Subject: small tracked carrier base, 300 a year

Hello,

We sell sprayers, small mowers and sensor masts to nurseries and grounds teams. They now want to drive them by radio on wet grass and soil where wheels bog down. We need a bare rubber-tracked robot chassis, steered by the difference in track speed, to bolt our attachments onto. Volume is 300 a year.

The attachments weigh up to 50 kg and have four M8 holes, 160 mm across by 248 mm along. The chassis must carry them at a walking pace of at least 4.5 km/h, climb a 1-in-5 bank fully loaded, and turn on the spot on grass or concrete. Mean ground pressure should stay below 10 kPa, with 50 mm of clearance under the belly. Drive power is 500 W in total at 24 V. It must carry the 24 V, 12 Ah packs our customers already charge: 225 x 70 x 60 mm, 1.8 kg, with two grooves across the lid, 21 mm wide and 3.5 mm deep, one at mid-length and one 80 mm from it.

To fit our trailer racks and pass between benches it may be at most 750 mm long, 650 mm wide and 250 mm high. Two people lift it, so no more than 35 kg with the pack.

It works outdoors in mud and splashes, but is not hosed down. Anyone nearby must be able to stop it, within half a metre on the level from full speed, and it must also stop when the radio signal is lost. The stop control and the battery connection must stand a 200 N push.

We can pay about EUR 1,200 each, and no more than EUR 8,000 in total for tooling. The builder would be a general engineering firm that machines, prints, cuts, forms, welds and coats, with outside suppliers for castings, mouldings, rubber, profiles, electronics and standard drive parts.

Could you propose a design?

Regards,
Product manager, grounds equipment

---

**What the ground and the payload ask**

I allow 28 kg for the chassis. With 50 kg on top it weighs 78 kg, or 765 N, so 383 N a side. A bump may put three times one side's load on one road wheel: 1,150 N.

- 1-in-5 bank: 150 N of weight plus 75 N of rolling drag (coefficient 0.1 assumed) = 225 N.
- Spot turn on concrete, friction 0.9: 0.9 x 765 x 0.417 / 4 = 72 N m. Across the 420 mm gauge that is 171 N a track, plus 38 N of drag.

**Tracks that float and still fit the rack**

1. *Belt.* I buy an endless corded belt, 130 mm wide, with 24 links of 58 mm. On 417 mm of ground contact it gives 765 / (2 x 417 x 130) = 7 kPa. An 80 mm belt of this length would give 11.5 kPa and fail. Six more links would add 174 mm and break the length limit.

2. *Drive.* Each side gets a bought 24 V, 250 W brushed motor with a 20:1 gearbox, lying crosswise with its output shaft straight in the sprocket.
   - Torque: 0.8 x 20 x 0.85 = 13.6 N m, rated at 13.5, with 30 N m peak.
   - Pull: at the 92.3 mm pitch radius, 292 N for both tracks against the 225 N needed.
   - Speed: 150 rpm x 0.58 m = 5.2 km/h.
   - Spot turn: about 19 N m a side, above rated and below peak, so a short duty.

   The motors are 141 mm long from the mounting face and leave 58 mm between their tails. A chain drive would put 101 mm motors into a 347 mm bay and add chains, sprockets and guards.

3. *Shaft load.* I assume 300 N of preload in each belt run. With 325 N of peak pull and the side's weight, the sprocket carries about 1,000 N. At the start of the keyway, 30 mm inboard of the belt's middle, this gives 1,000 x 30 / 396 mm³ = 76 MPa of bending. The front output bearing, 25 x 42 x 9, sees about 2.3 kN from this load; its size is typically rated near 4 kN static. A threefold bump under the sprocket raises the load to about 1,480 N, the bending to 112 MPa and the bearing force to 3.4 kN. With the keyway's notch and fatigue still to be added, the motor's maker must confirm shaft and bearing before release.

**Wheels inside a lugged belt, without moulds**

4. *Sprocket.* A cast or moulded sprocket would use up tooling money. I weld a cage from laser-cut 4.76 mm plate instead: two ten-tooth stars 34 mm apart, one for each lug row, and ten tabbed guides whose fingers keep the belt centred. The inner star sits on a turned, keyed hub.

5. *Road wheels.* Two stock 110 x 24 mm kick-scooter wheels a side run between the lugs, on turned stub axles welded through the beam. There is no suspension; at this speed the tyre and belt must do.

6. *Idler.* A 150 mm acetal disc is turned from bar and runs on two sealed 6004 bearings. In reverse the tight run passes round it, so the belt pulls 2 x (300 + 325) = 1,250 N.

7. *Tension.* The M16 idler axle slides in a slotted liner, moved by an M8 jack screw. At 120 N m the nut clamps with about 37 kN (T / 0.2d). Friction of 0.15 then holds 5.6 kN on each of two faces; the overhung belt pull asks about 2.5 kN of the outer one. Fully slackened, the idler still clears the second road wheel by about 1 mm.

**A frame that reaches over the belts**

8. *Beams.* Each side is a 60 x 30 x 2 mm S235 tube. A folded sheet box needs less welding, but a bumped wheel puts 1,150 N x 40 mm = 46 N m into its axle. A tube takes that as a couple between two walls; a single sheet would need a doubler at every axle.

9. *Rails.* Two 40 x 20 x 2 mm rails, 248 mm apart, carry the attachment 226 mm above ground. Vertical legs on the beams would run into the belts, whose inner edges lie 145 mm from the middle. The legs therefore splay 30° and pass the belts by about 14 mm. Sleeves carry the M8 clamping force. At a payload hole the bending is 125 N x 72 mm / 1,094 mm³ = 8 MPa, or 25 MPa in a threefold bump, against a yield of 235 MPa.

10. *Bay.* A folded 1.9 mm tray closes the frame from below and holds pack, driver, fuses, contactor and receiver.

**Stopping it and feeding it**

11. *Stop loop.* A latching button stands behind the rail at the idler end, 191 mm up and midway between the tracks. It is in series with the key switch and the contactor's coil. When the loop opens, relays put a resistor across each motor, so braking needs no supply.

12. *Driver.* One board holds two MOSFET bridges, limited to 30 A a motor and falling to 14 A as things warm. It hangs under the roof of a finned aluminium case made from extruded profile. That profile's die is the one shape I would spend tooling on.

13. *Leads.* The pack's lead arches under the rail at the drive end to a keyed inlet. Motor leads cross the tray wall over a rubber trim. The stop loop's two leads come down separate rail legs, so a crushed leg cannot bridge them. All driver leads end in connectors.

**Making 300 a year**

- Laser-cut S235 plate: motor plates, cheeks, end caps, inlet tab, stars, guides. Tabs and pins locate pieces for welding.
- Laser-cut and bent: tray, stop bracket, battery straps, tug plates.
- Sawn tube: beams (then milled), rails, legs, sleeves.
- Turned: stub axles, hubs, idlers, idler spacers and collars. Milled: slot liners.
- Driver: case sawn from profile and drilled; covers and foam gaskets laser-cut; board made by an electronics supplier.
- Frame and sprockets are powder-coated after welding, with threads and seats masked.
- Bought: belts, gear motors, road wheels, bearings, pack, switchgear, fasteners.

**Assembly and service**

1. Press the clinch nuts into the tray. Weld axles, liners, pinned motor plates and end caps to the beams, then join beams, tray, inlet tab, cheeks, rails and stop bracket in a jig. Coat.
2. Bring each motor in from the drive end, push it outward into its pilot hole and bolt it.
3. Fit tug plates and jack screws, run to the slack end.
4. Lay sprocket, idler and road wheels into the loose belt on the bench, then slide all of it on together. No belt is levered over a rim, and it comes off the same way.
5. Tighten sprocket nuts to 60 N m and wheel bolts to 20 N m. Tension the belts, then tighten the idler nuts.
6. Strap in the pack, fit the switchgear and the closed driver, and plug in the battery last.
7. On blocks, test direction, signal loss and the stop button.

**Check against the brief**

- Length: met, 646 mm of 750 with the idler at the end of its slot. Width: met, 550 mm of 650. Height: met, 226 mm of 250.
- Mass: 28 kg estimated against 35, without the brakes, wider frame and button posts still to come; to be weighed.
- Payload and M8 pattern: met, 50 kg on 160 x 248 mm.
- Speed: met, 5.2 km/h against 4.5. Power: met, 2 x 250 W at 24 V.
- 1-in-5 bank: pull met by calculation, 292 N against 225 N; grip on wet grass to be tested.
- Spot turn: torque is there; heating on concrete to be tested.
- Ground pressure: met on soft ground, 7 kPa against 10. Clearance: met between the belts, 60 mm at the cable-tie tips and 63 mm under the tray, against 50.
- Pack: met, two straps hold it down in its grooves.
- Stopping: estimated at 0.25 m; to be tested, as is stopping on signal loss.
- Stop within anyone's reach: not met. The one low button sits between the belts at the leading end, out of reach from the sides and from behind. Before release it needs raised buttons in the same loop, so that one is within reach from each side with an attachment fitted, on posts that stand the 200 N push and fold down below the 250 mm rack height.
- 200 N push: in bending, the stop bracket sees about 28 MPa at its weld and the inlet tab about 61 MPa at its root, both well under the steel's 235. The thin tray wall behind the tab is to be calculated and tested, and gets a doubler if it yields.
- Splashes: gaskets, grommets and sealed bearings are provided; to be tested. The bay is open on top, so its receiver and connectors first need sealed types or a lid; the key switch faces outward and needs a sealed type.
- Price and tooling: not costed; quotes must be held against EUR 1,200 each and EUR 8,000 in total before the design is released. Stock wheels and belts, flat-cut sprockets and turned idlers serve them.

Trade-offs:

- There is no holding brake: loaded on a slope it creeps, even after a stop or a lost signal, so it must be parked on the level. Before release each motor needs a spring-applied brake that also drops when the stop loop opens or the signal is lost. Fitting the motors takes up the 58 mm between their tails, so the frame must grow wider by the length of both brakes, within the 100 mm that the width limit leaves. The model does not yet have these changes: it still has the one low stop button, no brakes and the narrower frame.
- At full rated current the pack lasts 12 / 28 h, about 26 minutes.
- The rails stand only 2 mm above the highest cleats, so an attachment wider than the gap between the belts needs packers.
- The driver's program, switching and temperatures are unproven, and no chassis may ship until they are proved at full load.

design.py (build123d, millimetres) builds the pieces and their assembly, and ends with product, the parts list, where each made piece names the folder of its shop programs. Its other words: bodies: what moves as one, the first standing still; joins: how the copies of a body hold; joints: a tree, each at 0 in the pose drawn; stops: copies that meet at the end of a range; couples: gears, screws, belts and cables; rolls: how it runs on the floor; cables: drawn only; order: each copy with the way it comes from, and how far; show: about six seconds of the product at work; along: threaded on before the wire is fixed; bends: pressed aside as the other moves; carries: the load of its use; yearly: how many are made in a year; spec: the ratings, loads, sizes and flows of such a product; drives: what moves each axis; tools: tool points with their payload. Part 1 of 3:

FILE: design.py
"""Rubber-tracked skid-steer robot chassis with two 250 W gear motors.

X runs across the vehicle, Y from the drive end to the idlers. Of each pair, copy 1 is the left one (-X).
"""

from math import acos, atan, cos, degrees, pi, radians, sin, tan

from build123d import *


SIDES = (-1, 1)
UP = (Align.CENTER, Align.CENTER, Align.MIN)
DOWN = (Align.CENTER, Align.CENTER, Align.MAX)
HEAVY, PLATE, SHEET = 6.35, 4.76, 1.9  # stock gauges
LEAD_IN, SMALL_EDGE = 0.5, 0.3
M3_HOLE, M4_HOLE, M6_HOLE, M8_HOLE = 3.4, 4.5, 6.6, 9
M3_DRILL, M4_DRILL, M8_DRILL = 2.5, 3.3, 6.8

# Track, 130 wide, 24 links of 58; heights are measured from its cord line
GAUGE = 420
TRACK_W, PITCH, LINKS = 130, 58, 24
BELT_OUT, BELT_IN = 1, 4
BAND_W, BAND_IN = 28, 10  # running band between the lugs
CLEAT_H, CLEAT_FLANK, CLEAT_ROOT = 19, 3, -1.5
CLEAT_LINE = ((7, 11, 4.2), (20, 3, 3), (40, -6, 2.8), (41, -6.2, 3.8), (TRACK_W / 2, -11, 3.8))  # across, along, half thickness
STUD_LINE, STUD_BEHIND = ((4, 0.5, 3), (11, -2, 3.2), (16, -6, 3.4)), 16  # the small bow
SIPE_W, SIPE_DEPTH = 2, 3
RIB_FIRST, RIB_PITCH, RIBS, RIB_FROM, RIB_TO = 5, 6, 6, 30, 62
LUG_H, LUG_PEAK, LUG_FOOT, LUG_RIDGE, LUG_FLANK = 24, 19, 58, 6.4, tan(radians(30))
LUG_SQUARE = 24  # up to here from the middle the flanks lie square across the belt, for the sprocket
LUG_RISE = LUG_H / (LUG_FOOT - LUG_PEAK)
LUG_ROOT = LUG_RIDGE / 2 + LUG_FLANK * LUG_RISE * (LUG_FOOT - LUG_SQUARE)  # half the thickness on the belt
FIRST_LINK = -22  # along the belt from the top of the sprocket

# Running gear
TEETH = 10
IDLER_D, IDLER_W, IDLER_DRUM_D, IDLER_DRUM_W, IDLER_EDGE = 150, 24, 80, 54, 3
WHEEL_D, WHEEL_W, WHEEL_YS = 110, 24, (-50, 70)
SPROCKET_R = TEETH * PITCH / (2 * pi)
IDLER_R = IDLER_D / 2 + BAND_IN
DROP = SPROCKET_R - IDLER_R
WHEELBASE = (LINKS * PITCH - pi * (SPROCKET_R + IDLER_R)) / 2
SLOPE = 2 * atan(DROP / WHEELBASE)  # of the upper run
TRACK_X = GAUGE / 2
DRIVE_Y, DRIVE_Z = -205, SPROCKET_R + CLEAT_H
IDLER_Y, IDLER_Z = DRIVE_Y + WHEELBASE, IDLER_R + CLEAT_H
SINK = 0.3  # of the loaded tyres into the running band
WHEEL_Z = CLEAT_H + BAND_IN + WHEEL_D / 2 - SINK

# Frame
BAY_HALF = 140
BEAM_W, BEAM_H, TUBE_WALL, TUBE_R = 30, 60, 2, 3
BEAM_FRONT, BEAM_REAR, FLOOR_Z = -148, 243, 65
BEAM_X, BEAM_OUT = BAY_HALF + BEAM_W / 2, BAY_HALF + BEAM_W
BEAM_Z, BEAM_TOP = FLOOR_Z + BEAM_H / 2, FLOOR_Z + BEAM_H
RAIL_W, RAIL_H, RAIL_TOP, RAIL_HALF, RAIL_YS, SPLAY = 40, 20, 226, 105, (-76, 172), 30
MITRE = (90 - SPLAY) / 2
RAIL_Z = RAIL_TOP - RAIL_H / 2
RAIL_L = 2 * RAIL_HALF - RAIL_H * tan(radians(MITRE))  # on the centre line
LEG_L = (RAIL_Z - BEAM_TOP) / cos(radians(SPLAY))
MOUNT_X, MOUNT_HOLE, SLEEVE_D, SLEEVE_WALL = 80, 12.2, 12, 1.5  # payload mounts for M8
SLEEVE_L = RAIL_H - TUBE_WALL  # it stands on the rail's lower wall
RAIL_TIE_X, RAIL_TIE_Y = 55, 12  # holes under rails and legs vent the welds and take cable ties
WALL_Y, WALL_TOP, LIP_Y, LIP_TOP = -150, 145, 197, 86
CHEEK_REAR = -97
WALL_HALF, LIP_HALF, LAP_HALF, LAP_INSET = 135, 128, 152, 12
BEND_R = 2
PANEL_HALF, PANEL_TOP, PANEL_R = 95, 94, 6  # the lip's raised middle
KEY_X, KEY_Z, KEY_D, STOP_D = -70, 80, 16, 22  # standard 16 and 22 mm panel holes
STOP_Y, STOP_Z = 216, 191  # the stop button faces outward behind the rear rail, midway between the tracks
BRACKET_W, BRACKET_H, BRACKET_WELD, BRACKET_HOOK, BRACKET_STRAIGHT = 46, 32, 16, 8, 10
SWITCH_PLAY = 0.3
PLATE_R, PLATE_REAR, PLATE_TOP = 65, -85, 146
PIN_D, PIN_L, PIN_YS = 6, 10, (-136, -96)  # set the motor plate on the beam for welding
CLIP_Y, CLIP_Z, CLIP_DROP, CLIP_T, CLIP_SCREW, CLIP_PILOT = -38, 105, 8, 1.5, 4.8, 4
TAB_PLAY = 0.25  # of laser-cut tabs in their slots

# Gear motor; its own Z is the output shaft, zero at the mounting face, and its own X points to the armature
MOTOR_OFFSET, MOTOR_RISE = 42, 8
MOTOR_D, SHELL_WALL, CAP_D = 100, 3, 101
COVER_Z, CASE_Z, BELL_Z, SHELL_Z, RING_Z, TAIL_Z, BOSS_Z = -20, -48, -59, -114, -124, -130, -141
TAIL_D, BOSS_D, TAIL_RIBS = 88, 29, 18
GEARBOX_R, PILOT_D, PILOT_H, PILOT_PLAY = 44, 45, 4.5, 0.3
EAR_R, EAR_D, BOLT_ANGLES, SCREW_ANGLES = 56, 14, (137, -137), (80, -80)
STAGE_1, STAGE_2 = (1, 11, 44), (1.25, 12, 60)  # module, pinion, wheel
PINION_1_D, WHEEL_1_D = (STAGE_1[0] * teeth for teeth in STAGE_1[1:])
PINION_2_D, WHEEL_2_D = (STAGE_2[0] * teeth for teeth in STAGE_2[1:])
CENTRES_1, CENTRES_2 = (PINION_1_D + WHEEL_1_D) / 2, (PINION_2_D + WHEEL_2_D) / 2
CLUSTER_ANGLE = acos((MOTOR_OFFSET**2 + CENTRES_2**2 - CENTRES_1**2) / (2 * MOTOR_OFFSET * CENTRES_2))
ROTOR_AT, CLUSTER_AT = (MOTOR_OFFSET, 0), (CENTRES_2 * cos(CLUSTER_ANGLE), -CENTRES_2 * sin(CLUSTER_ANGLE))
STAGE_1_Z, STAGE_2_Z, MESH_GAP = (-38, -28), (-26, -12), 0.1
OUTPUT_BEARING, PILOT_BEARING, CLUSTER_BEARING = (25, 42, 9), (12, 28, 8), (8, 19, 6)  # bore, outside, width
FRONT_BEARING, TAIL_BEARING, LIP_SEAL = (10, 30, 9), (8, 22, 7), (25, 35, 5)
OUTPUT_BEARING_Z, PILOT_BEARING_Z, CLUSTER_BEARING_ZS, FRONT_BEARING_Z, TAIL_BEARING_Z = -11, -47, (-45, -11), -59, -137
CORE_D, CORE_Z, COMMUTATOR_D, POLES, SLOTS = 76, (-100, -70), 28, 4, 16
RUNNING = 0.04
SHAFT_D, SHOULDER_Z, HUB_L, SHAFT_THREAD, SHAFT_END = 17, 8, 26, 12, 54
KEY_W, KEY_L, KEY_SEAT, KEYWAY_TO = 5, 22, 5.5, 10.8  # DIN 6885 key 5 x 5 x 22
LEAD_Z, LEAD_GAP = -119, 2.2

# Sprocket
STAR_GAP, STAR_R, STAR_OPENING = 34, SPROCKET_R - BELT_IN, 74
POCKET_R, POCKET_AT, POCKET_PLAY, TOOTH_EDGE = 11.5, 74, 0.4, 2  # the play is on each flank of a lug
GUIDE_W, GUIDE_FROM, GUIDE_BAR, GUIDE_TAB, GUIDE_LEAD = 25, 44, 12, 8, (3, 8)
GUIDE_TO, GUIDE_AT = SPROCKET_R - BAND_IN - 0.5, GUIDE_FROM + GUIDE_BAR / 2
WELD_PLAY = 0.3
HUB_D, SPIGOT_D = 38, 32
HUB_X = BEAM_OUT + SHOULDER_Z
SPIGOT_L = TRACK_X - STAR_GAP / 2 - HUB_X
SPROCKET_TURN = degrees(SLOPE + FIRST_LINK / SPROCKET_R)  # from the top to the nearest pocket

# Road wheel: a stock kick-scooter wheel on its axle bolt
WHEEL_BEARING = (8, 22, 7)  # 608
WHEEL_HUB_D, WHEEL_BORE, RIM_BORE, RIM_D, BEAD_D, BEAD_W = 26.5, 20, 82, 86, 96, 2
SPOKE_PAIRS, SPOKE_T, SPOKE_W, DRAFT = 6, 2.3, 19, 1.5
SPOKE_LINES = (((12.5, -13), (27, -3), (42, -13)), ((12.5, 13), (27, 9), (42, 5)))  # radius and angle at hub, middle and rim
WHEEL_R, WINDOW_R, BEAD_R, BEAD_ROOT = 0.6, 0.8, 1, 1.2  # inside corners, and the half width of the bead at the rim
TYRE_SHOULDER_D = 92
AXLE_D, AXLE_SHANK_D, AXLE_NOSE_D, AXLE_NOSE_L, AXLE_PROUD, AXLE_EDGE = 22, 18, 12, 1, 5, 4
AXLE_BORE, AXLE_THREAD, AXLE_DRILL_DEPTH = 8.2, 23, 27
WHEEL_BOLT_L, WHEEL_BOLT_SHANK, AXLE_PILOT_D, AXLE_PILOT_L = 44, 30, 8.1, 7  # the plain shank runs on into the stub axle
AXLE_HOLE = 18.2
WHEEL_SPACER_L = WHEEL_W - 2 * WHEEL_BEARING[2]
AXLE_REACH = TRACK_X - WHEEL_W / 2 - BEAM_OUT

# Idler and tensioner
IDLER_BEARING, IDLER_BORE = (20, 42, 12), 38  # 6004
SEAT_TIGHT = 0.1  # bearings in plastic; a shoulder between them and the clamped inner rings keep them in
IDLER_SPACER_D, IDLER_SPACER_L = 26, IDLER_DRUM_W - 2 * IDLER_BEARING[2]
JOURNAL_D, JOURNAL_L, AXLE_FIT = IDLER_BEARING[0] - 0.02, IDLER_BEARING[2] - 0.5, 41 / 64 * 25.4  # AXLE_FIT: a 41/64 drill, for the M16 shank
IDLER_AXLE_HOLE, TRAVEL, RESERVE = 16.5, (-13, 7), 4  # the slot runs on by the reserve, for a long or worn belt
SLOT_Y, SLOT_L = IDLER_Y + (sum(TRAVEL) + RESERVE) / 2, TRAVEL[1] - TRAVEL[0] + RESERVE
LINER_H, LINER_PROUD, LINER_FLANGE = 26.5, 3, 2.5  # the slot's liner passes through both walls of the beam
LINER_L, LINER_IN, LINER_OUT = BEAM_W + 2 * LINER_PROUD, BAY_HALF - LINER_PROUD, BEAM_OUT + LINER_PROUD
COLLAR_D, COLLAR_FLANGE, COLLAR_L = 34, 7, TRACK_X - IDLER_DRUM_W / 2 - LINER_OUT
HEAD_WASHER = (17, 28, 2.5)  # ISO 7092
TUG_FRONT, TUG_REAR, TUG_TOP, TUG_BELOW = -28, 18, 24, 15  # from the axle
TUG_TAB_AT, TUG_TAB_W, TUG_TAB_H, TUG_R, TUG_HEEL, TUG_RELIEF = 10, 18, 27, 5, -14, -5
JACK_BELOW, JACK_INSIDE, JACK_L, JACK_PITCH, EAR_BEYOND, EAR_ROOT = 29, 17, 50, 1.25, 12, 36
JACK_PLAY = 0.2  # a locknut behind the end cap's ear turns with the jack screw, so that this pushes as well as draws
JACK_X, JACK_Z = LINER_IN - JACK_INSIDE, IDLER_Z - JACK_BELOW

# Motor driver
DRIVER_X, DRIVER_Y = -18, -45
CASE_W, CASE_L, CASE_H, CASE_WALL, ROOF_T = 104, 134, 38, 2.5, 3
FOOT_W, FOOT_T, FOOT_HOLE_X, FOOT_HOLE_Y = 12, 5, 58, 50
FIN_H, FIN_T, FIN_PITCH, FINS, EDGE_FIN_T = 7, 2, 6, 13, 8
LEDGE_FROM, LEDGE_H, RUNNER_W, RUNNER_T, RUNNER_DROP = 42.5, 3, 1.8, 1.5, 1.2  # the board slides in on the runners and is drawn up to the ledges
BOARD_W, BOARD_L, BOARD_T, BOARD_R, BOARD_HOLE, BOARD_HOLE_X, BOARD_HOLE_YS = 98, 130, 1.6, 2, 4.2, 44.8, (-50, 0, 50)
BOARD_Z = CASE_H - ROOF_T - LEDGE_H  # its bare side, above the case's feet
PORT_X, PORT_ZS, PORT_THREAD, PORT_BOSS = 46, (5.5, 39), 7, 3.5  # screws of the end plates
GASKET_T, GASKET_SET, GASKET_LAND, COVER_LIFT = 3, 2, 4, 0.3  # foam, free and squeezed
PAD_W, PAD_L, PAD_X, PAD_Y = 36, 14, 21, -1  # gap pads over the bridges
WIRE_XS, WIRE_PAD_Y, WIRE_HOLE, LOOP_HOLE = (-27, -15, 15, 27), 53, 3.75, 1.6  # front: the motors; rear: plus, minus, stop loop, receiver
GROMMET_HOLE, GROMMET_D, GROMMET_LIP, GROMMET_Z = 8, 11, 1.5, 13
POWER_D, MOTOR_LEAD_D, CONTROL_D, SIGNAL_D = 4.2, 3.6, 3.6, 3.6  # over the insulation and sleeve
END_Y = CASE_L / 2 + GASKET_SET  # inner face of the end plates

# Supply and switchgear
BATTERY_W, BATTERY_L, BATTERY_H, BATTERY_AT = 70, 225, 60, (83, 42)
STRAP_W, STRAP_HALF, STRAP_YS, STRAP_SINK, STRAP_HOLE_X = 20, 54, (42, 122), 3.5, 48
FOAM_T, FOAM_W, FOAM_DOWN = 2, 18, 30
TIE_OFF, CLIP_OFF = 4.5, 3.2  # of a lead from the face that holds it
FEED_X, FEED_Y, RETURN_X, RETURN_BEND, LOOM_Z = -129, 135, -116, (-30, 105), FLOOR_Z + TIE_OFF  # the stop loop's two leads never lie together
TIES = ((FEED_X, 100, 0), (80, RAIL_YS[1], 90), (0, RAIL_YS[1], 90), (-70, RETURN_BEND[1], 90), (RETURN_X, 40, 0))
OUTLET_AT = (96, -24)
CLINCH_HOLE = 5.4
INLET_AT, INLET_RISE = (-100, -116, 124), 28
INLET_W, INLET_H, INLET_DEPTH, INLET_SCREW, INLET_POLE = 20, 14, 10, 16, 4.5
TAB_H, TAB_BEYOND, TAB_TONGUE, INLET_PLAY = 28, 25, 12, 0.8
PLUG_L, PLUG_TIGHT, RELIEF_L, RELIEF_D, LEAD_D = 34, 0.06, 36, 14, 11
FUSE_AT, FUSE_SIZE = (-123, -110), (20, 34, 28)
CONTACTOR_AT, CONTACTOR_SIZE, BLADE_L = (-97, -72), (28, 28, 28), 10
RECEIVER_AT, RECEIVER_SIZE = (DRIVER_X + WIRE_XS[3], 105), (26, 47, 15)
UNIT_SCREW_Y, UNIT_THREAD = 8, 8
CONNECTOR_W, CONNECTOR_T, CONNECTOR_L, CONNECTOR_POLE = 22, 12, 45, 6
CONNECTOR_AT, TAPE_W, TAPE_L, TAPE_T = (13, -88), 9, 16, 1
SUPPLY_AT = (-96, 50)  # the driver's supply connector
TRIM_X, TRIM_L, TRIM_H, TRIM_T = -20, 80, 8, 1.5

# Standard fasteners, by thread
CAP_HEAD = {6: (10, 6, 5), 16: (24, 16, 14)}  # ISO 4762: head, height, key
HEX_HEAD = {8: (13, 5.3)}  # ISO 4017: across flats, height
BUTTON_HEAD = {3: (5.7, 1.65, 2), 4: (7.6, 2.2, 2.5), 8: (14, 4.4, 5)}  # ISO 7380
NUT = {6: (10, 5.2, 7), 8: (13, 6.8, 9.2), 12: (18, 10.8, 14.4), 16: (24, 14.8, 19.6)}  # across flats, height, height with insert
WASHER = {3: (3.2, 7, 0.5), 6: (6.4, 12, 1.6), 8: (8.4, 16, 1.6), 12: (13, 24, 2.5), 16: (17, 30, 3)}  # ISO 7089


def polar(radius, angle):
    return radius * cos(radians(angle)), radius * sin(radians(angle))


def turned(*profile):
    """A solid of revolution about Z from (radius, z) corners."""
    with BuildPart() as part:
        with BuildSketch(Plane.XZ):
            with BuildLine():
                Polyline(*profile, close=True)
            make_face()
        revolve(axis=Axis.Z)
    return part.part


def ring(bore, outside, length, edge=0.0):
    with BuildPart() as part:
        with BuildSketch():
            Circle(outside / 2)
            Circle(bore / 2, mode=Mode.SUBTRACT)
        extrude(amount=length)
        if edge:
            chamfer(part.edges().filter_by(GeomType.CIRCLE), edge)
    return part.part


def round_between(at, diameter, z0, z1):
    """A cylinder along Z from z0 to z1, as a feature for add()."""
    return Solid.make_cylinder(diameter / 2, z1 - z0, Plane((*at, z0)))


# ---------------------------------------------------------------- track


def belt_outline(offset):
    """The belt's loop at a height above the cord line, the sprocket's axis at the origin."""
    big, small = SPROCKET_R + offset, IDLER_R + offset
    top = Vector(sin(SLOPE), cos(SLOPE))
    idler = Vector(WHEELBASE, -DROP)
    with BuildSketch() as outline:
        with BuildLine():
            Line(top * big, idler + top * small)
            ThreePointArc(idler + top * small, idler + (small, 0), idler + (0, -small))
            Line(idler + (0, -small), (0, -big))
            ThreePointArc((0, -big), (-big, 0), top * big)
        make_face()
    return outline.sketch


def station(s):
    """The place on the cord line s along the belt: Y runs with the belt, Z points outward."""
    s %= LINKS * PITCH
    wrap = (pi - SLOPE) * IDLER_R
    if s < WHEELBASE:
        centre, radius, angle, run = (0, 0), SPROCKET_R, SLOPE, s
    elif s < WHEELBASE + wrap:
        centre, radius, angle, run = (WHEELBASE, -DROP), IDLER_R, SLOPE + (s - WHEELBASE) / IDLER_R, 0
    elif s < 2 * WHEELBASE + wrap:
        centre, radius, angle, run = (WHEELBASE, -DROP), IDLER_R, pi, s - WHEELBASE - wrap
    else:
        centre, radius, angle, run = (0, 0), SPROCKET_R, pi + (s - 2 * WHEELBASE - wrap) / SPROCKET_R, 0
    return Pos(0, *centre) * Rot(-degrees(angle), 0, 0) * Pos(0, run, radius)


def chevron(line):
    """A cleat that is symmetric about the belt's middle and thickens toward its root."""
    whole = [(-x, y, t) for x, y, t in reversed(line)] + list(line)
    with BuildPart() as cleat:
        for height, flank in ((CLEAT_ROOT, CLEAT_FLANK), (CLEAT_H, 0)):
            with BuildSketch(Plane.XY.offset(height)):
                Polygon(*[(x, y - t - flank) for x, y, t in whole], *[(x, y + t + flank) for x, y, t in reversed(whole)], align=None)
        loft(ruled=True)
    return cleat.part


def siped_cleat():
    (_, apex_y, _), *_, (x0, y0, _), (x1, y1, _) = CLEAT_LINE
    with BuildPart() as cleat:
        add(chevron(CLEAT_LINE))
        with BuildSketch(Plane.XY.offset(CLEAT_H)):
            with Locations((0, apex_y)):
                Rectangle(12, SIPE_W)
            for side in SIDES:
                with Locations((side * (x0 + x1) / 2, (y0 + y1) / 2)):
                    Rectangle(19, SIPE_W, rotation=side * degrees(atan((y1 - y0) / (x1 - x0))))
        extrude(amount=-SIPE_DEPTH, mode=Mode.SUBTRACT)
    return cleat.part


def lug_pair():
    """The two wedges that guide the wheels and take the sprocket's pull."""
    with BuildPart() as lugs:
        for height, inner in ((-1, BAND_W / 2), (LUG_H, LUG_PEAK - 2)):
            outer = LUG_FOOT - height / LUG_RISE
            half = LUG_RIDGE / 2 + LUG_FLANK * LUG_RISE * (outer - inner)
            with BuildSketch(Plane.XY.offset(-BELT_IN - height)):
                Polygon((inner, -half), (outer, -LUG_RIDGE / 2), (outer, LUG_RIDGE / 2), (inner, half), align=None)
        loft(ruled=True)
        with BuildSketch(Plane.YZ):
            flank = [(LUG_ROOT - LUG_FLANK * height, -BELT_IN - height) for height in (LUG_H + 1, -2)]
            Polygon(*flank, *[(-y, z) for y, z in reversed(flank)], align=None)
        extrude(amount=TRACK_W / 2, mode=Mode.INTERSECT)
        mirror(about=Plane.YZ)
    return lugs.part


def make_track():
    cleat, stud, lugs = siped_cleat(), chevron(STUD_LINE), lug_pair()
    ribs = [Solid.make_box(RIB_TO - RIB_FROM, 2.6, 2, Plane((x, -1.3, 0))) for x in (RIB_FROM, -RIB_TO)]
    links = [FIRST_LINK + k * PITCH for k in range(LINKS)]
    cleats = [station(s) * cleat for s in links] + [station(s - STUD_BEHIND) * stud for s in links]
    floor = Plane.XY.offset(-DRIVE_Z)  # flattens the cleat that is just rolling onto it
    cleats = [c.split(floor) if c.bounding_box().min.Z < -DRIVE_Z - 0.01 else c for c in cleats]
    with BuildPart() as track:
        for width, inside in ((TRACK_W, BELT_IN), (BAND_W + 2, BAND_IN)):
            with BuildSketch(Plane.YZ):
                add(belt_outline(BELT_OUT))
                add(belt_outline(-inside), mode=Mode.SUBTRACT)
            extrude(amount=width / 2, both=True)
        add(cleats + [station(s) * lugs for s in links])
        add([station(s + RIB_FIRST + k * RIB_PITCH) * rib for s in links for k in range(RIBS) for rib in ribs])
    return track.part


# ---------------------------------------------------------------- frame


def tube_section(width, height):
    with BuildSketch() as section:
        RectangleRounded(width, height, TUBE_R)
        RectangleRounded(width - 2 * TUBE_WALL, height - 2 * TUBE_WALL, TUBE_R - TUBE_WALL, mode=Mode.SUBTRACT)
    return section.sketch


BEAM_HOLES = (([(y, 0) for y in PIN_YS], PIN_D), ([(CLIP_Y, CLIP_Z - BEAM_Z)], CLIP_PILOT))


def make_side_beam():
    """Y is the vehicle's."""
    with BuildPart() as beam:
        with BuildSketch(Plane.XZ.offset(-BEAM_REAR)):
            add(tube_section(BEAM_W, BEAM_H))
        extrude(amount=BEAM_REAR - BEAM_FRONT)
        with BuildSketch(Plane.YZ):
            for holes, d in (([(y, WHEEL_Z - BEAM_Z) for y in WHEEL_YS], AXLE_HOLE), *BEAM_HOLES):
                with Locations(holes):
                    Circle(d / 2)
            with Locations((SLOT_Y, IDLER_Z - BEAM_Z)):
                SlotCenterToCenter(SLOT_L, LINER_H + WELD_PLAY)
        extrude(amount=BEAM_W, both=True, mode=Mode.SUBTRACT)
    return beam.part


def mitred_tube(length):
    """Rail tube along X, its long face toward +Y."""
    cut = RAIL_H / 2 * tan(radians(MITRE))
    with BuildPart() as tube:
        with BuildSketch(Plane.YZ):
            add(tube_section(RAIL_H, RAIL_W))
        extrude(amount=length, both=True)
        with BuildSketch():
            Polygon((-length / 2 + 2 * cut, -RAIL_H), (length / 2 - 2 * cut, -RAIL_H), (length / 2 + 2 * cut, RAIL_H), (-length / 2 - 2 * cut, RAIL_H), align=None)
        extrude(amount=RAIL_W, both=True, mode=Mode.INTERSECT)
    return tube.part


def make_rail():
    with BuildPart() as rail:
        add(mitred_tube(RAIL_L))
        for d, way in ((MOUNT_HOLE, -1), (M8_HOLE, 1)):
            with BuildSketch(Plane.XZ):
                with GridLocations(2 * MOUNT_X, 0, 2, 1):
                    Circle(d / 2)
            extrude(amount=way * RAIL_H, mode=Mode.SUBTRACT)
        with BuildSketch(Plane.XZ):
            with Locations([(side * RAIL_TIE_X, -RAIL_TIE_Y) for side in SIDES]):
                Circle(M4_HOLE / 2)
        extrude(amount=RAIL_H, mode=Mode.SUBTRACT)
    return rail.part


def make_rail_leg():
    with BuildPart() as leg:
        add(mitred_tube(LEG_L))
        with BuildSketch(Plane.XZ):
            Circle(M4_HOLE / 2)
        extrude(amount=RAIL_H, mode=Mode.SUBTRACT)
    return leg.part


def make_rail_sleeve():
    return ring(SLEEVE_D - 2 * SLEEVE_WALL, SLEEVE_D, SLEEVE_L)


def bracket_wing():
    """The corners of one wing, as distance from the stop button's panel and height above its axis; the step hooks under the rail."""
    rail, under, half = STOP_Y - RAIL_YS[1] - RAIL_W / 2, RAIL_TOP - RAIL_H - STOP_Z, BRACKET_H / 2
    return [(BRACKET_STRAIGHT, -half), (rail + BRACKET_HOOK, under - BRACKET_HOOK), (rail + BRACKET_HOOK, under), (rail, under), (rail, under + BRACKET_WELD), (rail - 4, under + BRACKET_WELD), (BRACKET_STRAIGHT, half)]


def make_stop_bracket():
    """The panel's face is Z = 0 and Y is up."""
    reach = max(depth for depth, _ in bracket_wing()) + 1
    with BuildPart() as bracket:
        with BuildSketch(Plane.XZ):
            add(channel(-BRACKET_W / 2, BRACKET_W / 2, reach, reach, SHEET, BEND_R))
        extrude(amount=2 * BRACKET_H, both=True)
        with BuildSketch(Plane.ZY):
            Polygon((0, -BRACKET_H / 2), *bracket_wing(), (0, BRACKET_H / 2), align=None)
        extrude(amount=BRACKET_W, both=True, mode=Mode.INTERSECT)
        Cylinder((STOP_D + SWITCH_PLAY) / 2, SHEET, align=UP, mode=Mode.SUBTRACT)
    return bracket.part


PLATE_PINS = [(y - DRIVE_Y, BEAM_Z - DRIVE_Z) for y in PIN_YS]


def motor_plate_blank():
    """The sprocket's axis is the origin; X is the vehicle's Y, and Y is up."""
    rear, top, bottom = PLATE_REAR - DRIVE_Y, PLATE_TOP - DRIVE_Z, FLOOR_Z + 6 - DRIVE_Z
    with BuildPart() as plate:
        with BuildSketch() as outline:
            with BuildLine():
                ThreePointArc(polar(PLATE_R, 60), (-PLATE_R, 0), polar(PLATE_R, -60))
                Polyline(polar(PLATE_R, -60), (60, bottom), (rear, bottom), (rear, top), (70, top), polar(PLATE_R, 60))
            make_face()
            fillet(outline.vertices().group_by(Axis.X)[-1], 6)
            Circle((PILOT_D + PILOT_PLAY) / 2, mode=Mode.SUBTRACT)
            with Locations([polar(EAR_R, 180 - MOTOR_RISE + angle) for angle in BOLT_ANGLES + SCREW_ANGLES]):
                Circle(M6_HOLE / 2, mode=Mode.SUBTRACT)
        extrude(amount=HEAVY)
    return plate.part


def make_motor_plate():
    with BuildPart() as plate:
        add(motor_plate_blank())
        with Locations(PLATE_PINS):
            Cylinder(PIN_D / 2, HEAVY, align=UP, mode=Mode.SUBTRACT)
    return plate.part


def make_cheek():
    """Ties the front wall to the beam."""
    with BuildPart() as cheek:
        with BuildSketch():
            RectangleRounded(CHEEK_REAR - WALL_Y, WALL_TOP - FLOOR_Z, 2, align=Align.MIN)
        extrude(amount=PLATE)
    return cheek.part


def channel(y0, y1, height0, height1, thickness, radius):
    """The section of a sheet that lies on Y = 0 and is bent up at both ends."""
    tallest = max(height0, height1)
    with BuildSketch() as section:
        for inset, mode in ((0, Mode.ADD), (thickness, Mode.SUBTRACT)):
            with Locations(((y0 + y1) / 2, inset)):
                RectangleRounded(y1 - y0 - 2 * inset, 3 * tallest, radius + thickness - inset, align=(Align.CENTER, Align.MIN), mode=mode)
        middle = (y0 + y1) / 2
        Polygon((y0, 0), (y1, 0), (y1, height1), (middle + 1, height1), (middle - 1, height0), (y0, height0), align=None, mode=Mode.INTERSECT)
    return section.sketch


TRAY_Z = FLOOR_Z - SHEET
UNIT_HOLES = [(x, y + side * UNIT_SCREW_Y) for x, y in (FUSE_AT, CONTACTOR_AT, RECEIVER_AT) for side in SIDES]
DRIVER_HOLES = [(DRIVER_X + i * FOOT_HOLE_X, DRIVER_Y + j * FOOT_HOLE_Y) for i in SIDES for j in SIDES]
STRAP_HOLES = [(BATTERY_AT[0] + side * STRAP_HOLE_X, y) for y in STRAP_YS for side in SIDES]
DRAIN_HOLES, DRAIN_D = [(110, -130), (110, 180)], 8
TAB_SLOT = (PLATE + TAB_PLAY, TAB_TONGUE + TAB_PLAY)
TAB_SLOT_X, TAB_SLOT_Z = (at + off for at, off in zip(INLET_AT[::2], polar(PLATE / 2, INLET_RISE)))
FLOOR_HOLES = ((UNIT_HOLES + DRIVER_HOLES + [tie[:2] for tie in TIES], M4_HOLE), (STRAP_HOLES, CLINCH_HOLE), (DRAIN_HOLES, DRAIN_D))


def tray_plan(front, rear):
    """The tray's outline between two ends in Y: the floor laps under the beams."""
    right = [(WALL_HALF, front), (WALL_HALF, WALL_Y + LAP_INSET), (LAP_HALF, WALL_Y + LAP_INSET), (LAP_HALF, LIP_Y - LAP_INSET), (LIP_HALF, LIP_Y - LAP_INSET), (LIP_HALF, rear)]
    return right + [(-x, y) for x, y in reversed(right)]


def make_tray():
    """X and Y are the vehicle's."""
    with BuildPart() as tray:
        with BuildSketch(Plane.YZ):
            add(channel(WALL_Y, LIP_Y, WALL_TOP - TRAY_Z, LIP_TOP - TRAY_Z, SHEET, BEND_R))
        extrude(amount=LAP_HALF, both=True)
        with BuildSketch():
            Polygon(*tray_plan(WALL_Y, LIP_Y), align=None)
        extrude(amount=WALL_TOP, mode=Mode.INTERSECT)
        with BuildSketch(Plane.XZ.offset(-LIP_Y)) as panel:
            with Locations((-PANEL_HALF, LIP_TOP - TRAY_Z - 10)):
                Rectangle(2 * PANEL_HALF, PANEL_TOP - LIP_TOP + 10, align=Align.MIN)
            fillet(panel.vertices().group_by(Axis.Y)[-1], PANEL_R)
        extrude(amount=SHEET)
        with BuildSketch(Plane.XZ.offset(-LIP_Y)):
            with Locations((KEY_X, KEY_Z - TRAY_Z)):
                Circle((KEY_D + SWITCH_PLAY) / 2)
        extrude(amount=SHEET, mode=Mode.SUBTRACT)
        with BuildSketch(Plane.XZ.offset(-WALL_Y)):
            with Locations((TAB_SLOT_X, TAB_SLOT_Z - TRAY_Z)):
                Rectangle(*TAB_SLOT, rotation=INLET_RISE)
        extrude(amount=-SHEET, mode=Mode.SUBTRACT)
        with BuildSketch():
            for holes, d in FLOOR_HOLES:
                with Locations(holes):
                    Circle(d / 2)
        extrude(amount=SHEET, mode=Mode.SUBTRACT)
    return tray.part


def make_inlet_tab():
    """Stands in a slot of the front wall; the inlet's axis is the origin."""
    root = INLET_AT[1] - WALL_Y - SHEET
    with BuildPart() as tab:
        with BuildSketch() as outline:
            with Locations((-root, 0)):
                Rectangle(root + TAB_BEYOND, TAB_H, align=(Align.MIN, Align.CENTER))
                Rectangle(SHEET, TAB_TONGUE, align=(Align.MAX, Align.CENTER))
            fillet(outline.vertices().group_by(Axis.X)[-1], 4)
            RectangleRounded(INLET_W + INLET_PLAY, INLET_H + INLET_PLAY, 3, mode=Mode.SUBTRACT)
            with GridLocations(2 * INLET_SCREW, 0, 2, 1):
                Circle(M3_HOLE / 2, mode=Mode.SUBTRACT)
        extrude(amount=PLATE)
    return tab.part


# ---------------------------------------------------------------- sprocket


def star(hole):
    """A pocket for a lug lies on +X. Its mouth has the lug's flank, and below that it clears the lug's tip as it swings in and out."""
    mouth = [(STAR_R - depth, LUG_ROOT + POCKET_PLAY - LUG_FLANK * depth) for depth in (LUG_H / 2, -2)]
    with BuildPart() as plate:
        with BuildSketch() as outline:
            Circle(STAR_R)
            with PolarLocations(POCKET_AT + POCKET_R, TEETH):
                SlotCenterToCenter(2 * POCKET_R, 2 * POCKET_R, mode=Mode.SUBTRACT)
            with PolarLocations(0, TEETH):
                Polygon(*[(x, -y) for x, y in mouth], *reversed(mouth), align=None, mode=Mode.SUBTRACT)
            fillet([v for v in outline.vertices() if Vector(v).length > POCKET_AT + POCKET_R / 2], TOOTH_EDGE)
            with PolarLocations(GUIDE_AT, TEETH):
                Rectangle(GUIDE_TAB + TAB_PLAY, PLATE + TAB_PLAY, mode=Mode.SUBTRACT)
            Circle(hole / 2, mode=Mode.SUBTRACT)
        extrude(amount=PLATE)
    return plate.part


def make_inner_star():
    return star(SPIGOT_D + WELD_PLAY)


def make_outer_star():
    return star(STAR_OPENING)


def make_sprocket_guide():
    """Spaces and clocks the two stars by its tabs, and its finger, on +X, runs between a pair of lugs."""
    taper, along = GUIDE_LEAD
    side = [(GUIDE_FROM, GUIDE_W / 2), (GUIDE_TO - along, GUIDE_W / 2), (GUIDE_TO, GUIDE_W / 2 - taper)]
    with BuildPart() as guide:
        with BuildSketch() as outline:
            Polygon(*[(x, -y) for x, y in side], *reversed(side), align=None)
            fillet([v for v in outline.vertices() if v.X > GUIDE_AT], TOOTH_EDGE)
            with Locations((GUIDE_AT, 0)):
                Rectangle(GUIDE_BAR, STAR_GAP)
                Rectangle(GUIDE_TAB, STAR_GAP + 2 * PLATE)
        extrude(amount=PLATE)
    return guide.part


def make_sprocket_hub():
    bore, spigot, body, c = SHAFT_D / 2, SPIGOT_D / 2, HUB_D / 2, LEAD_IN
    with BuildPart() as hub:
        add(turned((bore + c, 0), (spigot - c, 0), (spigot, c), (spigot, SPIGOT_L), (body, SPIGOT_L), (body, HUB_L - c), (body - c, HUB_L), (bore + c, HUB_L), (bore, HUB_L - c), (bore, c)))
        Box(KEYWAY_TO, KEY_W, HUB_L, align=(Align.MIN, Align.CENTER, Align.MIN), mode=Mode.SUBTRACT)
    return hub.part


# ---------------------------------------------------------------- road wheel, bought, and its stub axle


def window(behind, ahead):
    """The upper half of the opening between two curved spokes, drafted from the parting at Z = 0."""
    with BuildPart() as opening:
        for z in (0, SPOKE_W / 2):
            draft = z * tan(radians(DRAFT))
            half = SPOKE_T / 2 - draft
            flanks = [[Vector(polar(r, a + way * degrees(half / r))) for r, a in line] for line, way in ((behind, 1), (ahead, -1))]
            with BuildSketch(Plane.XY.offset(z)) as outline:
                with BuildLine():
                    for flank in flanks:
                        ThreePointArc(*flank)
                    Line(flanks[0][0], flanks[1][0])
                    RadiusArc(flanks[0][-1], flanks[1][-1], -behind[-1][0])
                make_face()
                Circle(WHEEL_HUB_D / 2 + WHEEL_R + 0.35 - draft, mode=Mode.SUBTRACT)
                Circle(RIM_BORE / 2 - WHEEL_R - 0.35 + draft, mode=Mode.INTERSECT)
                fillet(outline.vertices(), WINDOW_R)
        loft(ruled=True)
    return opening.part


def rim_profile():
    """The outside of the rim with the bead that keys the tyre, from the parting to one face."""
    lean = tan(radians(DRAFT))
    return [(BEAD_D / 2, 0), (BEAD_D / 2 - 0.03, BEAD_W / 2), (RIM_D / 2 + WHEEL_W / 2 * lean, BEAD_ROOT), (RIM_D / 2, WHEEL_W / 2)]


def make_wheel_centre():
    half, lean, seat, floor = WHEEL_W / 2, tan(radians(DRAFT)), (WHEEL_BEARING[1] - SEAT_TIGHT) / 2, WHEEL_SPACER_L / 2
    roots = [(RIM_BORE / 2 - 0.1, SPOKE_W / 2), (WHEEL_HUB_D / 2 + 0.1, SPOKE_W / 2)]
    first, second = SPOKE_LINES
    windows = [window(first, second), window(second, [(r, a + 360 / SPOKE_PAIRS) for r, a in first])]
    with BuildPart() as centre:
        with BuildSketch(Plane.XZ) as section:
            Polygon((WHEEL_BORE / 2, 0), *rim_profile(), (RIM_BORE / 2, half), *roots, (WHEEL_HUB_D / 2, half), (seat + LEAD_IN, half), (seat, half - LEAD_IN), (seat, floor), (WHEEL_BORE / 2 + floor * lean, floor), align=None)
            fillet([v for v in section.vertices() if abs(v.Y - SPOKE_W / 2) < 0.01], WHEEL_R)
            fillet([v for v in section.vertices() if abs(v.Y - BEAD_ROOT) < 0.01], BEAD_R)
        revolve(axis=Axis.Z)
        with PolarLocations(0, SPOKE_PAIRS):
            add(windows, mode=Mode.SUBTRACT)
        mirror(about=Plane.XY)
    return centre.part


def make_tyre():
    half, shoulder = WHEEL_W / 2, TYRE_SHOULDER_D / 2
    inside = rim_profile()
    with BuildPart() as tyre:
        with BuildSketch(Plane.XZ) as section:
            with BuildLine():
                Polyline((shoulder, half), *reversed(inside), *[(r, -z) for r, z in inside[1:]], (shoulder, -half))
                ThreePointArc((shoulder, -half), (WHEEL_D / 2, 0), (shoulder, half))
            make_face()
            fillet([v for v in section.vertices() if abs(abs(v.Y) - BEAD_ROOT) < 0.01], BEAD_R)
        revolve(axis=Axis.Z)
    return tyre.part


def make_wheel_spacer():
    return ring(AXLE_BORE, AXLE_NOSE_D, WHEEL_SPACER_L, SMALL_EDGE)


def make_stub_axle():
    """Zero is the shoulder that lies on the beam; the nose, a low pad on a cone, bears on the inner ring only."""
    shank, body, nose, c = AXLE_SHANK_D / 2, AXLE_D / 2, AXLE_NOSE_D / 2, LEAD_IN
    inner, neck = -BEAM_W - AXLE_PROUD, AXLE_REACH - AXLE_NOSE_L
    with BuildPart() as axle:
        add(turned((0, inner), (shank - 2 * c, inner), (shank, inner + 2 * c), (shank, 0), (body, 0), (body, neck - AXLE_EDGE), (body - AXLE_EDGE, neck), (nose, neck), (nose, AXLE_REACH), (0, AXLE_REACH)))
        with Locations((0, 0, AXLE_REACH)):
            Hole(AXLE_PILOT_D / 2, AXLE_PILOT_L)
            Hole(4, AXLE_THREAD)
            Hole(M8_DRILL / 2, AXLE_DRILL_DEPTH)
    return axle.part


# ---------------------------------------------------------------- idler and tensioner


def make_idler():
    seat, floor, face = (IDLER_BEARING[1] - SEAT_TIGHT) / 2, IDLER_SPACER_L / 2, IDLER_DRUM_W / 2
    upper = [(IDLER_D / 2, IDLER_W / 2), (IDLER_DRUM_D / 2, IDLER_W / 2), (IDLER_DRUM_D / 2, face), (seat + LEAD_IN, face), (seat, face - LEAD_IN), (seat, floor), (IDLER_BORE / 2, floor)]
    with BuildPart() as idler:
        with BuildSketch(Plane.XZ) as section:
            Polygon(*upper, *[(r, -z) for r, z in reversed(upper)], align=None)
            fillet([v for v in section.vertices() if v.X > IDLER_DRUM_D / 2 - 1], IDLER_EDGE)
        revolve(axis=Axis.Z)
    return idler.part


def make_idler_spacer():
    """Carries both inner rings; its ends stay short of their faces, so that the axle clamps the rings."""
    bore, journal, shoulder, c = AXLE_FIT / 2, JOURNAL_D / 2, IDLER_SPACER_L / 2, LEAD_IN
    end = shoulder + JOURNAL_L
    upper = [(IDLER_SPACER_D / 2, shoulder), (journal, shoulder), (journal, end - c), (journal - c, end), (bore + c, end), (bore, end - c)]
    return turned(*upper, *[(r, -z) for r, z in reversed(upper)])


def make_idler_collar():
    """Bridges the liner's slot and bears on the inner ring only."""
    bore, flange, nose, c = IDLER_AXLE_HOLE / 2, COLLAR_D / 2, IDLER_SPACER_D / 2, LEAD_IN
    return turned((bore + c, 0), (flange - c, 0), (flange, c), (flange, COLLAR_FLANGE - c), (flange - c, COLLAR_FLANGE), (nose, COLLAR_FLANGE), (nose, COLLAR_L), (bore + c, COLLAR_L), (bore, COLLAR_L - c), (bore, c))


def make_slot_liner():
    """Takes the axle's clamping force, so that the tube's walls bear none; its flange, below Z = 0, lies on the beam's outer face."""
    with BuildPart() as liner:
        with BuildSketch():
            SlotCenterToCenter(SLOT_L, LINER_H + 2 * LINER_FLANGE)
        extrude(amount=-LINER_PROUD)
        with BuildSketch():
            SlotCenterToCenter(SLOT_L, LINER_H)
        extrude(amount=LINER_L - LINER_PROUD)
        chamfer(liner.faces().sort_by(Axis.Z)[-1].edges(), LEAD_IN)
        with BuildSketch():
            SlotCenterToCenter(SLOT_L, IDLER_AXLE_HOLE)
        extrude(amount=LINER_L, both=True, mode=Mode.SUBTRACT)
    return liner.part


def tug_outline(tab_end):
    """The axle is the origin; X is the vehicle's Y, and Y is up. The tab for the jack screw runs out to tab_end."""
    low, high = -JACK_BELOW - TUG_TAB_W / 2, -JACK_BELOW + TUG_TAB_W / 2
    with BuildSketch() as outline:
        Polygon((TUG_FRONT, -TUG_BELOW), (TUG_HEEL, low), (tab_end, low), (tab_end, high), (TUG_REAR, high), (TUG_REAR, TUG_TOP), (TUG_FRONT, TUG_TOP), align=None)
        fillet([v for v in outline.vertices() if v.X < 0 or v.Y > 0], 3)
        with Locations((TUG_RELIEF + TUG_REAR, (high - TUG_BELOW) / 2)):
            SlotOverall(2 * TUG_REAR, -high - TUG_BELOW, mode=Mode.SUBTRACT)
        Circle(IDLER_AXLE_HOLE / 2, mode=Mode.SUBTRACT)
    return outline.sketch


def make_left_tug_plate():
    """Lies under the axle's nut; the jack screw moves it by its bent tab."""
    outer, inner = TUG_TAB_AT, TUG_TAB_AT - PLATE
    bend = inner - TUG_R
    with BuildPart() as tug:
        with BuildSketch():
            add(tug_outline(bend))
        extrude(amount=PLATE)
        with BuildSketch(Plane.XZ.offset(JACK_BELOW)) as tab:
            Polygon((bend - 1, 0), (outer, 0), (outer, TUG_TAB_H), (inner, TUG_TAB_H), (inner, PLATE), (bend - 1, PLATE), align=None)
            for corner, radius in (((outer, 0), TUG_R + PLATE), ((inner, PLATE), TUG_R)):
                fillet(tab.vertices().sort_by_distance(corner)[0], radius)
        extrude(amount=TUG_TAB_W / 2, both=True)
        with Locations(Plane((outer, -JACK_BELOW, JACK_INSIDE), z_dir=(1, 0, 0))):
            Hole(4, PLATE)
    return tug.part


def make_right_tug_plate():
    with BuildPart() as tug:
        add(make_left_tug_plate())
        mirror(about=Plane.XY, mode=Mode.REPLACE)
    return tug.part


def make_end_cap():
    """Closes the beam's end. The jack screw, at the origin, bears on its ear; X points outward and Y up."""
    inner, outer, low, top = BAY_HALF - JACK_X, BEAM_OUT - JACK_X, FLOOR_Z - JACK_Z, BEAM_TOP - JACK_Z
    with BuildPart() as cap:
        with BuildSketch() as outline:
            Polygon((-EAR_BEYOND, low), (outer, low), (outer, top), (inner, top), (inner, low + EAR_ROOT), (-EAR_BEYOND, -low), align=None)
            fillet(outline.vertices(), TUBE_R)
            Circle(M8_HOLE / 2, mode=Mode.SUBTRACT)
        extrude(amount=PLATE)
    return cap.part


# ---------------------------------------------------------------- gear motor, bought as one unit


def gearbox_outline(*circles):
    """The smooth outline round circles (centre, radius); the first is the largest."""
    (_, big), *others = circles
    with BuildSketch() as outline:
        Circle(big)
        for centre, small in others:
            far = Vector(centre)
            turn, spread = degrees(atan(far.Y / far.X)), degrees(acos((big - small) / far.length))
            a, b = Vector(polar(1, turn - spread)), Vector(polar(1, turn + spread))
            Polygon(a * big, far + a * small, far + b * small, b * big, align=None)
            with Locations(centre):
                Circle(small)
    return outline.sketch


def screw_bosses():
    """The bosses of the screws that close the gearbox."""
    with BuildSketch() as bosses:
        with Locations([polar(GEARBOX_R + 1, angle) for angle in (40, 108, 180, -108)]):
            Circle(4.5)
    return bosses.sketch


def ears(angles):
    with BuildSketch() as lugs:
        for angle in angles:
            with Locations(polar(EAR_R - 7, angle)):
                SlotCenterToCenter(14, EAR_D, rotation=angle)
    return lugs.sketch


def seat(at, bearing, z):
    return round_between(at, bearing[1], z, z + bearing[2])


EAR_Z = BAY_HALF - BEAM_OUT
EAR_THREAD = 16


def make_gear_case():
    with BuildPart() as case:
        with BuildSketch(Plane.XY.offset(CASE_Z)):
            add(gearbox_outline(((0, 0), GEARBOX_R), (CLUSTER_AT, WHEEL_1_D / 2 + 6), (ROTOR_AT, 14)))
        extrude(amount=COVER_Z - CASE_Z)
        with BuildSketch(Plane.XY.offset(CASE_Z + 3)):
            add(screw_bosses())
        extrude(amount=COVER_Z - CASE_Z - 3)
        with BuildSketch(Plane.XY.offset(EAR_Z)):
            add(ears(BOLT_ANGLES))
        extrude(amount=COVER_Z - EAR_Z)
        add(Pos(*ROTOR_AT) * turned((0, BELL_Z), (CAP_D / 2, BELL_Z), (CAP_D / 2, CASE_Z - 1.5), (CAP_D / 2 - 1.5, CASE_Z), (0, CASE_Z)))
        add(Pos(*ROTOR_AT) * turned((18, BELL_Z), (MOTOR_D / 2 - 5, BELL_Z), (MOTOR_D / 2 - 5, CASE_Z - 4), (18, CASE_Z - 4)), mode=Mode.SUBTRACT)
        for at, d in (((0, 0), WHEEL_2_D + 5), (CLUSTER_AT, WHEEL_1_D + 5), (ROTOR_AT, PINION_1_D + 7)):
            add(round_between(at, d, STAGE_1_Z[0] - 1, COVER_Z), mode=Mode.SUBTRACT)
        add([seat((0, 0), PILOT_BEARING, PILOT_BEARING_Z), seat(CLUSTER_AT, CLUSTER_BEARING, CLUSTER_BEARING_ZS[0]), seat(ROTOR_AT, FRONT_BEARING, FRONT_BEARING_Z)], mode=Mode.SUBTRACT)
        add(round_between(ROTOR_AT, PINION_1_D + 2, BELL_Z, COVER_Z), mode=Mode.SUBTRACT)
        add([round_between(polar(EAR_R, angle), M6_HOLE, EAR_Z, 0) for angle in BOLT_ANGLES], mode=Mode.SUBTRACT)
    return case.part


def make_gear_cover():
    with BuildPart() as cover:
        with BuildSketch(Plane.XY.offset(COVER_Z)):
            add(gearbox_outline(((0, 0), GEARBOX_R), (CLUSTER_AT, WHEEL_1_D / 2 + 6), (ROTOR_AT, 14)))
        extrude(amount=4)
        with BuildSketch(Plane.XY.offset(COVER_Z)):
            add(gearbox_outline(((0, 0), GEARBOX_R), (CLUSTER_AT, 14)))
            add(screw_bosses())
            add(ears(BOLT_ANGLES + SCREW_ANGLES))
        extrude(amount=-COVER_Z)
        add(turned((0, 0), (PILOT_D / 2, 0), (PILOT_D / 2, PILOT_H - 1), (PILOT_D / 2 - 1, PILOT_H), (0, PILOT_H)))
        for at, d in (((0, 0), WHEEL_2_D + 5), (CLUSTER_AT, PINION_2_D + 6)):
            add(round_between(at, d, COVER_Z, STAGE_2_Z[1] + 1), mode=Mode.SUBTRACT)
        add([seat((0, 0), OUTPUT_BEARING, OUTPUT_BEARING_Z), seat(CLUSTER_AT, CLUSTER_BEARING, CLUSTER_BEARING_ZS[1])], mode=Mode.SUBTRACT)
        add(round_between((0, 0), LIP_SEAL[1], COVER_Z, PILOT_H), mode=Mode.SUBTRACT)
        add([round_between(polar(EAR_R, angle), M6_HOLE, COVER_Z, 0) for angle in BOLT_ANGLES], mode=Mode.SUBTRACT)
        add([round_between(polar(EAR_R, angle), 6, -EAR_THREAD, 0) for angle in SCREW_ANGLES], mode=Mode.SUBTRACT)
    return cover.part


def make_motor_shell():
    return ring(MOTOR_D - 2 * SHELL_WALL, MOTOR_D, BELL_Z - SHELL_Z)


def make_magnet():
    """One ferrite arc."""
    with BuildPart() as magnet:
        with BuildSketch(Plane.XZ):
            with Locations((CORE_D / 2 + 0.8, CORE_Z[0] - 4)):
                Rectangle(MOTOR_D / 2 - SHELL_WALL - CORE_D / 2 - 0.8, CORE_Z[1] - CORE_Z[0] + 8, align=Align.MIN)
        revolve(axis=Axis.Z, revolution_arc=72)
    return magnet.part


def make_tail_cap():
    rim, face, boss, seat_r = CAP_D / 2, TAIL_D / 2, BOSS_D / 2, TAIL_BEARING[1] / 2
    with BuildPart() as cap:
        add(turned((0, BOSS_Z), (boss - 1, BOSS_Z), (boss, BOSS_Z + 1), (boss + 1, TAIL_Z - 1), (face - 1.5, TAIL_Z), (face, TAIL_Z + 1.5), (face + 0.5, RING_Z), (rim - 2, RING_Z), (rim, RING_Z + 2), (rim, SHELL_Z),
                   (rim - 4, SHELL_Z), (rim - 4, RING_Z + 3), (face - 3, RING_Z + 3), (face - 3, TAIL_Z + 3), (seat_r, TAIL_Z + 3), (seat_r, TAIL_BEARING_Z), (0, TAIL_BEARING_Z)))
        with BuildSketch(Plane.XZ, mode=Mode.PRIVATE) as rib:
            Polygon((boss - 1, BOSS_Z + 1.2), (face - 3, TAIL_Z - 0.6), (face - 3, TAIL_Z + 1), (boss - 1, TAIL_Z + 1), align=None)
        blade = extrude(rib.sketch, amount=0.9, both=True, mode=Mode.PRIVATE)
        with PolarLocations(0, TAIL_RIBS):
            add(blade)
        with Locations((-rim, 0, LEAD_Z)):  # outlet of the leads
            Box(6, 12, 8)
    return cap.part


def make_brush_plate():
    """Four carbon brushes in their boxes."""
    with BuildPart() as plate:
        add(round_between((0, 0), TAIL_D - 6, TAIL_Z + 3, RING_Z - 1))
        add(round_between((0, 0), COMMUTATOR_D + 6, TAIL_Z + 3, RING_Z - 1), mode=Mode.SUBTRACT)
        with Locations((0, 0, RING_Z - 1)):
            with PolarLocations(COMMUTATOR_D / 2 + 0.05, POLES):
                Box(22, 9, 12, align=(Align.MIN, Align.CENTER, Align.MIN))
    return plate.part

def make_armature():
    """Shaft, commutator, slotted core with its winding, and the first pinion."""
    tail, front, (z0, z1) = (TAIL_BEARING[0] - RUNNING) / 2, (FRONT_BEARING[0] - RUNNING) / 2, CORE_Z
    pinion, coil, collar = PINION_1_D / 2 - MESH_GAP, CORE_D / 2 - 4, TAIL_BEARING_Z + TAIL_BEARING[2]
    with BuildPart() as armature:
        with BuildSketch(Plane.XY.offset(z0)):
            Circle(CORE_D / 2)
            with PolarLocations(CORE_D / 2, SLOTS):
                Rectangle(6, 3, mode=Mode.SUBTRACT)
        extrude(amount=z1 - z0)
        add(turned((0, TAIL_BEARING_Z + 0.5), (tail, TAIL_BEARING_Z + 0.5), (tail, collar), (6, collar), (6, RING_Z), (COMMUTATOR_D / 2, RING_Z), (COMMUTATOR_D / 2, z0 - 9), (coil - 5, z0 - 8), (coil, z0 - 3),
                   (coil, z1 + 3), (coil - 5, z1 + 8), (7, z1 + 8), (7, FRONT_BEARING_Z), (front, FRONT_BEARING_Z), (front, STAGE_1_Z[0]), (pinion, STAGE_1_Z[0]), (pinion, STAGE_1_Z[1]), (0, STAGE_1_Z[1])))
    return armature.part


def make_cluster_gear():
    """The first wheel and the second pinion at their pitch circles."""
    journal, wheel, pinion = (CLUSTER_BEARING[0] - RUNNING) / 2, WHEEL_1_D / 2 - MESH_GAP, PINION_2_D / 2 - MESH_GAP
    low, high = CLUSTER_BEARING_ZS[0] + CLUSTER_BEARING[2], CLUSTER_BEARING_ZS[1]
    return turned((0, low - 5.5), (journal, low - 5.5), (journal, low), (5.5, low), (5.5, STAGE_1_Z[0]), (wheel, STAGE_1_Z[0]), (wheel, STAGE_1_Z[1]), (pinion, STAGE_1_Z[1]), (pinion, STAGE_2_Z[1]),
                  (5.5, STAGE_2_Z[1]), (5.5, high), (journal, high), (journal, high + 5.5), (0, high + 5.5))


def make_output_shaft():
    """With the second wheel at its pitch circle, the key seat and the M12 end."""
    pilot, journal, wheel, end = (PILOT_BEARING[0] - RUNNING) / 2, (OUTPUT_BEARING[0] - RUNNING) / 2, WHEEL_2_D / 2 - MESH_GAP, (SHAFT_D - RUNNING) / 2
    low, (z0, z1), neck = PILOT_BEARING_Z + PILOT_BEARING[2], STAGE_2_Z, SHOULDER_Z + HUB_L - 1
    with BuildPart() as shaft:
        add(turned((0, PILOT_BEARING_Z + 0.5), (pilot, PILOT_BEARING_Z + 0.5), (pilot, low), (8, low), (8, z0), (wheel, z0), (wheel, z1), (journal + 2, z1), (journal + 2, OUTPUT_BEARING_Z), (journal, OUTPUT_BEARING_Z), (journal, SHOULDER_Z),
                   (end, SHOULDER_Z), (end, neck - LEAD_IN), (end - LEAD_IN, neck), (SHAFT_THREAD / 2, neck), (SHAFT_THREAD / 2, SHAFT_END - 1), (SHAFT_THREAD / 2 - 1, SHAFT_END), (0, SHAFT_END)))
        with BuildSketch(Plane.YZ.offset(KEY_SEAT)):
            with Locations((0, SHOULDER_Z + HUB_L / 2)):
                SlotOverall(KEY_L, KEY_W, rotation=90)
        extrude(amount=KEY_W, mode=Mode.SUBTRACT)
    return shaft.part


def make_shaft_key():
    with BuildPart() as key:
        with BuildSketch(Plane.YZ):
            SlotOverall(KEY_L, KEY_W - 0.02, rotation=90)
        extrude(amount=KEY_W)
    return key.part


def make_output_bearing():
    return ring(*OUTPUT_BEARING, SMALL_EDGE)


def make_pilot_bearing():
    return ring(*PILOT_BEARING, SMALL_EDGE)


def make_cluster_bearing():
    return ring(*CLUSTER_BEARING, SMALL_EDGE)


def make_front_bearing():
    return ring(*FRONT_BEARING, SMALL_EDGE)


def make_tail_bearing():
    return ring(*TAIL_BEARING, SMALL_EDGE)


def make_lip_seal():
    return ring(*LIP_SEAL, SMALL_EDGE)


# ---------------------------------------------------------------- motor driver


BOARD_HOLES = [(side * BOARD_HOLE_X, y) for side in SIDES for y in BOARD_HOLE_YS]
PORTS = [(side * PORT_X, z) for side in SIDES for z in PORT_ZS]


def case_section():
    """The hollow extruded profile: X across, Y up from the feet."""
    inside, runner = CASE_W / 2 - CASE_WALL, BOARD_Z - BOARD_T - RUNNER_DROP
    boss_x, boss_z = PORT_X - PORT_BOSS, PORT_ZS[0] + PORT_BOSS
    room = [(boss_x, CASE_WALL), (boss_x, boss_z), (inside, boss_z), (inside, runner - RUNNER_T), (inside - RUNNER_W, runner - RUNNER_T), (inside - RUNNER_W, runner), (inside, runner),
            (inside, BOARD_Z), (LEDGE_FROM, BOARD_Z), (LEDGE_FROM, CASE_H - ROOF_T)]
    with BuildSketch() as section:
        Rectangle(CASE_W, CASE_H, align=(Align.CENTER, Align.MIN))
        Rectangle(CASE_W + 2 * FOOT_W, FOOT_T, align=(Align.CENTER, Align.MIN))
        with Locations((0, CASE_H)):
            with GridLocations(FIN_PITCH, 0, FINS, 1):
                Rectangle(FIN_T, FIN_H, align=(Align.CENTER, Align.MIN))
            with GridLocations(2 * BOARD_HOLE_X, 0, 2, 1):
                Rectangle(EDGE_FIN_T, FIN_H, align=(Align.CENTER, Align.MIN))
        Polygon(*room, *[(-x, z) for x, z in reversed(room)], align=None, mode=Mode.SUBTRACT)
        fillet(section.vertices(), 0.5)
    return section.sketch


def make_driver_case():
    with BuildPart() as case:
        with BuildSketch(Plane.XZ):
            add(case_section())
        extrude(amount=CASE_L / 2, both=True)
        with GridLocations(2 * FOOT_HOLE_X, 2 * FOOT_HOLE_Y, 2, 2):
            Cylinder(2, FOOT_T, align=UP, mode=Mode.SUBTRACT)
        with Locations([(x, y, BOARD_Z) for x, y in BOARD_HOLES]):
            Cylinder(M3_HOLE / 2, CASE_H, align=UP, mode=Mode.SUBTRACT)
        with Locations([Plane((x, end * CASE_L / 2, z), z_dir=(0, end, 0)) for x, z in PORTS for end in SIDES]):
            Hole(1.5, PORT_THREAD)
            Hole(M3_DRILL / 2, PORT_THREAD + 2)
    return case.part


def cover_outline():
    """The case's end, with an ear over each upper screw; between the ears the fins drain freely."""
    half, ear, top = CASE_W / 2, 2 * PORT_X - CASE_W / 2, CASE_H + FIN_H
    right = [(half, COVER_LIFT), (half, top), (ear, top), (ear, CASE_H)]
    with BuildSketch() as outline:
        Polygon(*right, *[(-x, z) for x, z in reversed(right)], align=None)
        fillet(outline.vertices(), 2)
        with Locations(PORTS):
            Circle(M3_HOLE / 2, mode=Mode.SUBTRACT)
    return outline.sketch


def make_driver_cover():
    """Closes one end of the case."""
    with BuildPart() as cover:
        with BuildSketch():
            add(cover_outline())
            with Locations([(x, GROMMET_Z) for x in WIRE_XS]):
                Circle(GROMMET_HOLE / 2, mode=Mode.SUBTRACT)
        extrude(amount=SHEET)
    return cover.part


def make_driver_gasket():
    """Drawn at its free thickness."""
    with BuildPart() as gasket:
        with BuildSketch():
            add(cover_outline())
            with Locations((0, CASE_H / 2)):
                RectangleRounded(2 * (LEDGE_FROM - GASKET_LAND), CASE_H - 2 * GASKET_LAND, 3, mode=Mode.SUBTRACT)
        extrude(amount=GASKET_T)
    return gasket.part
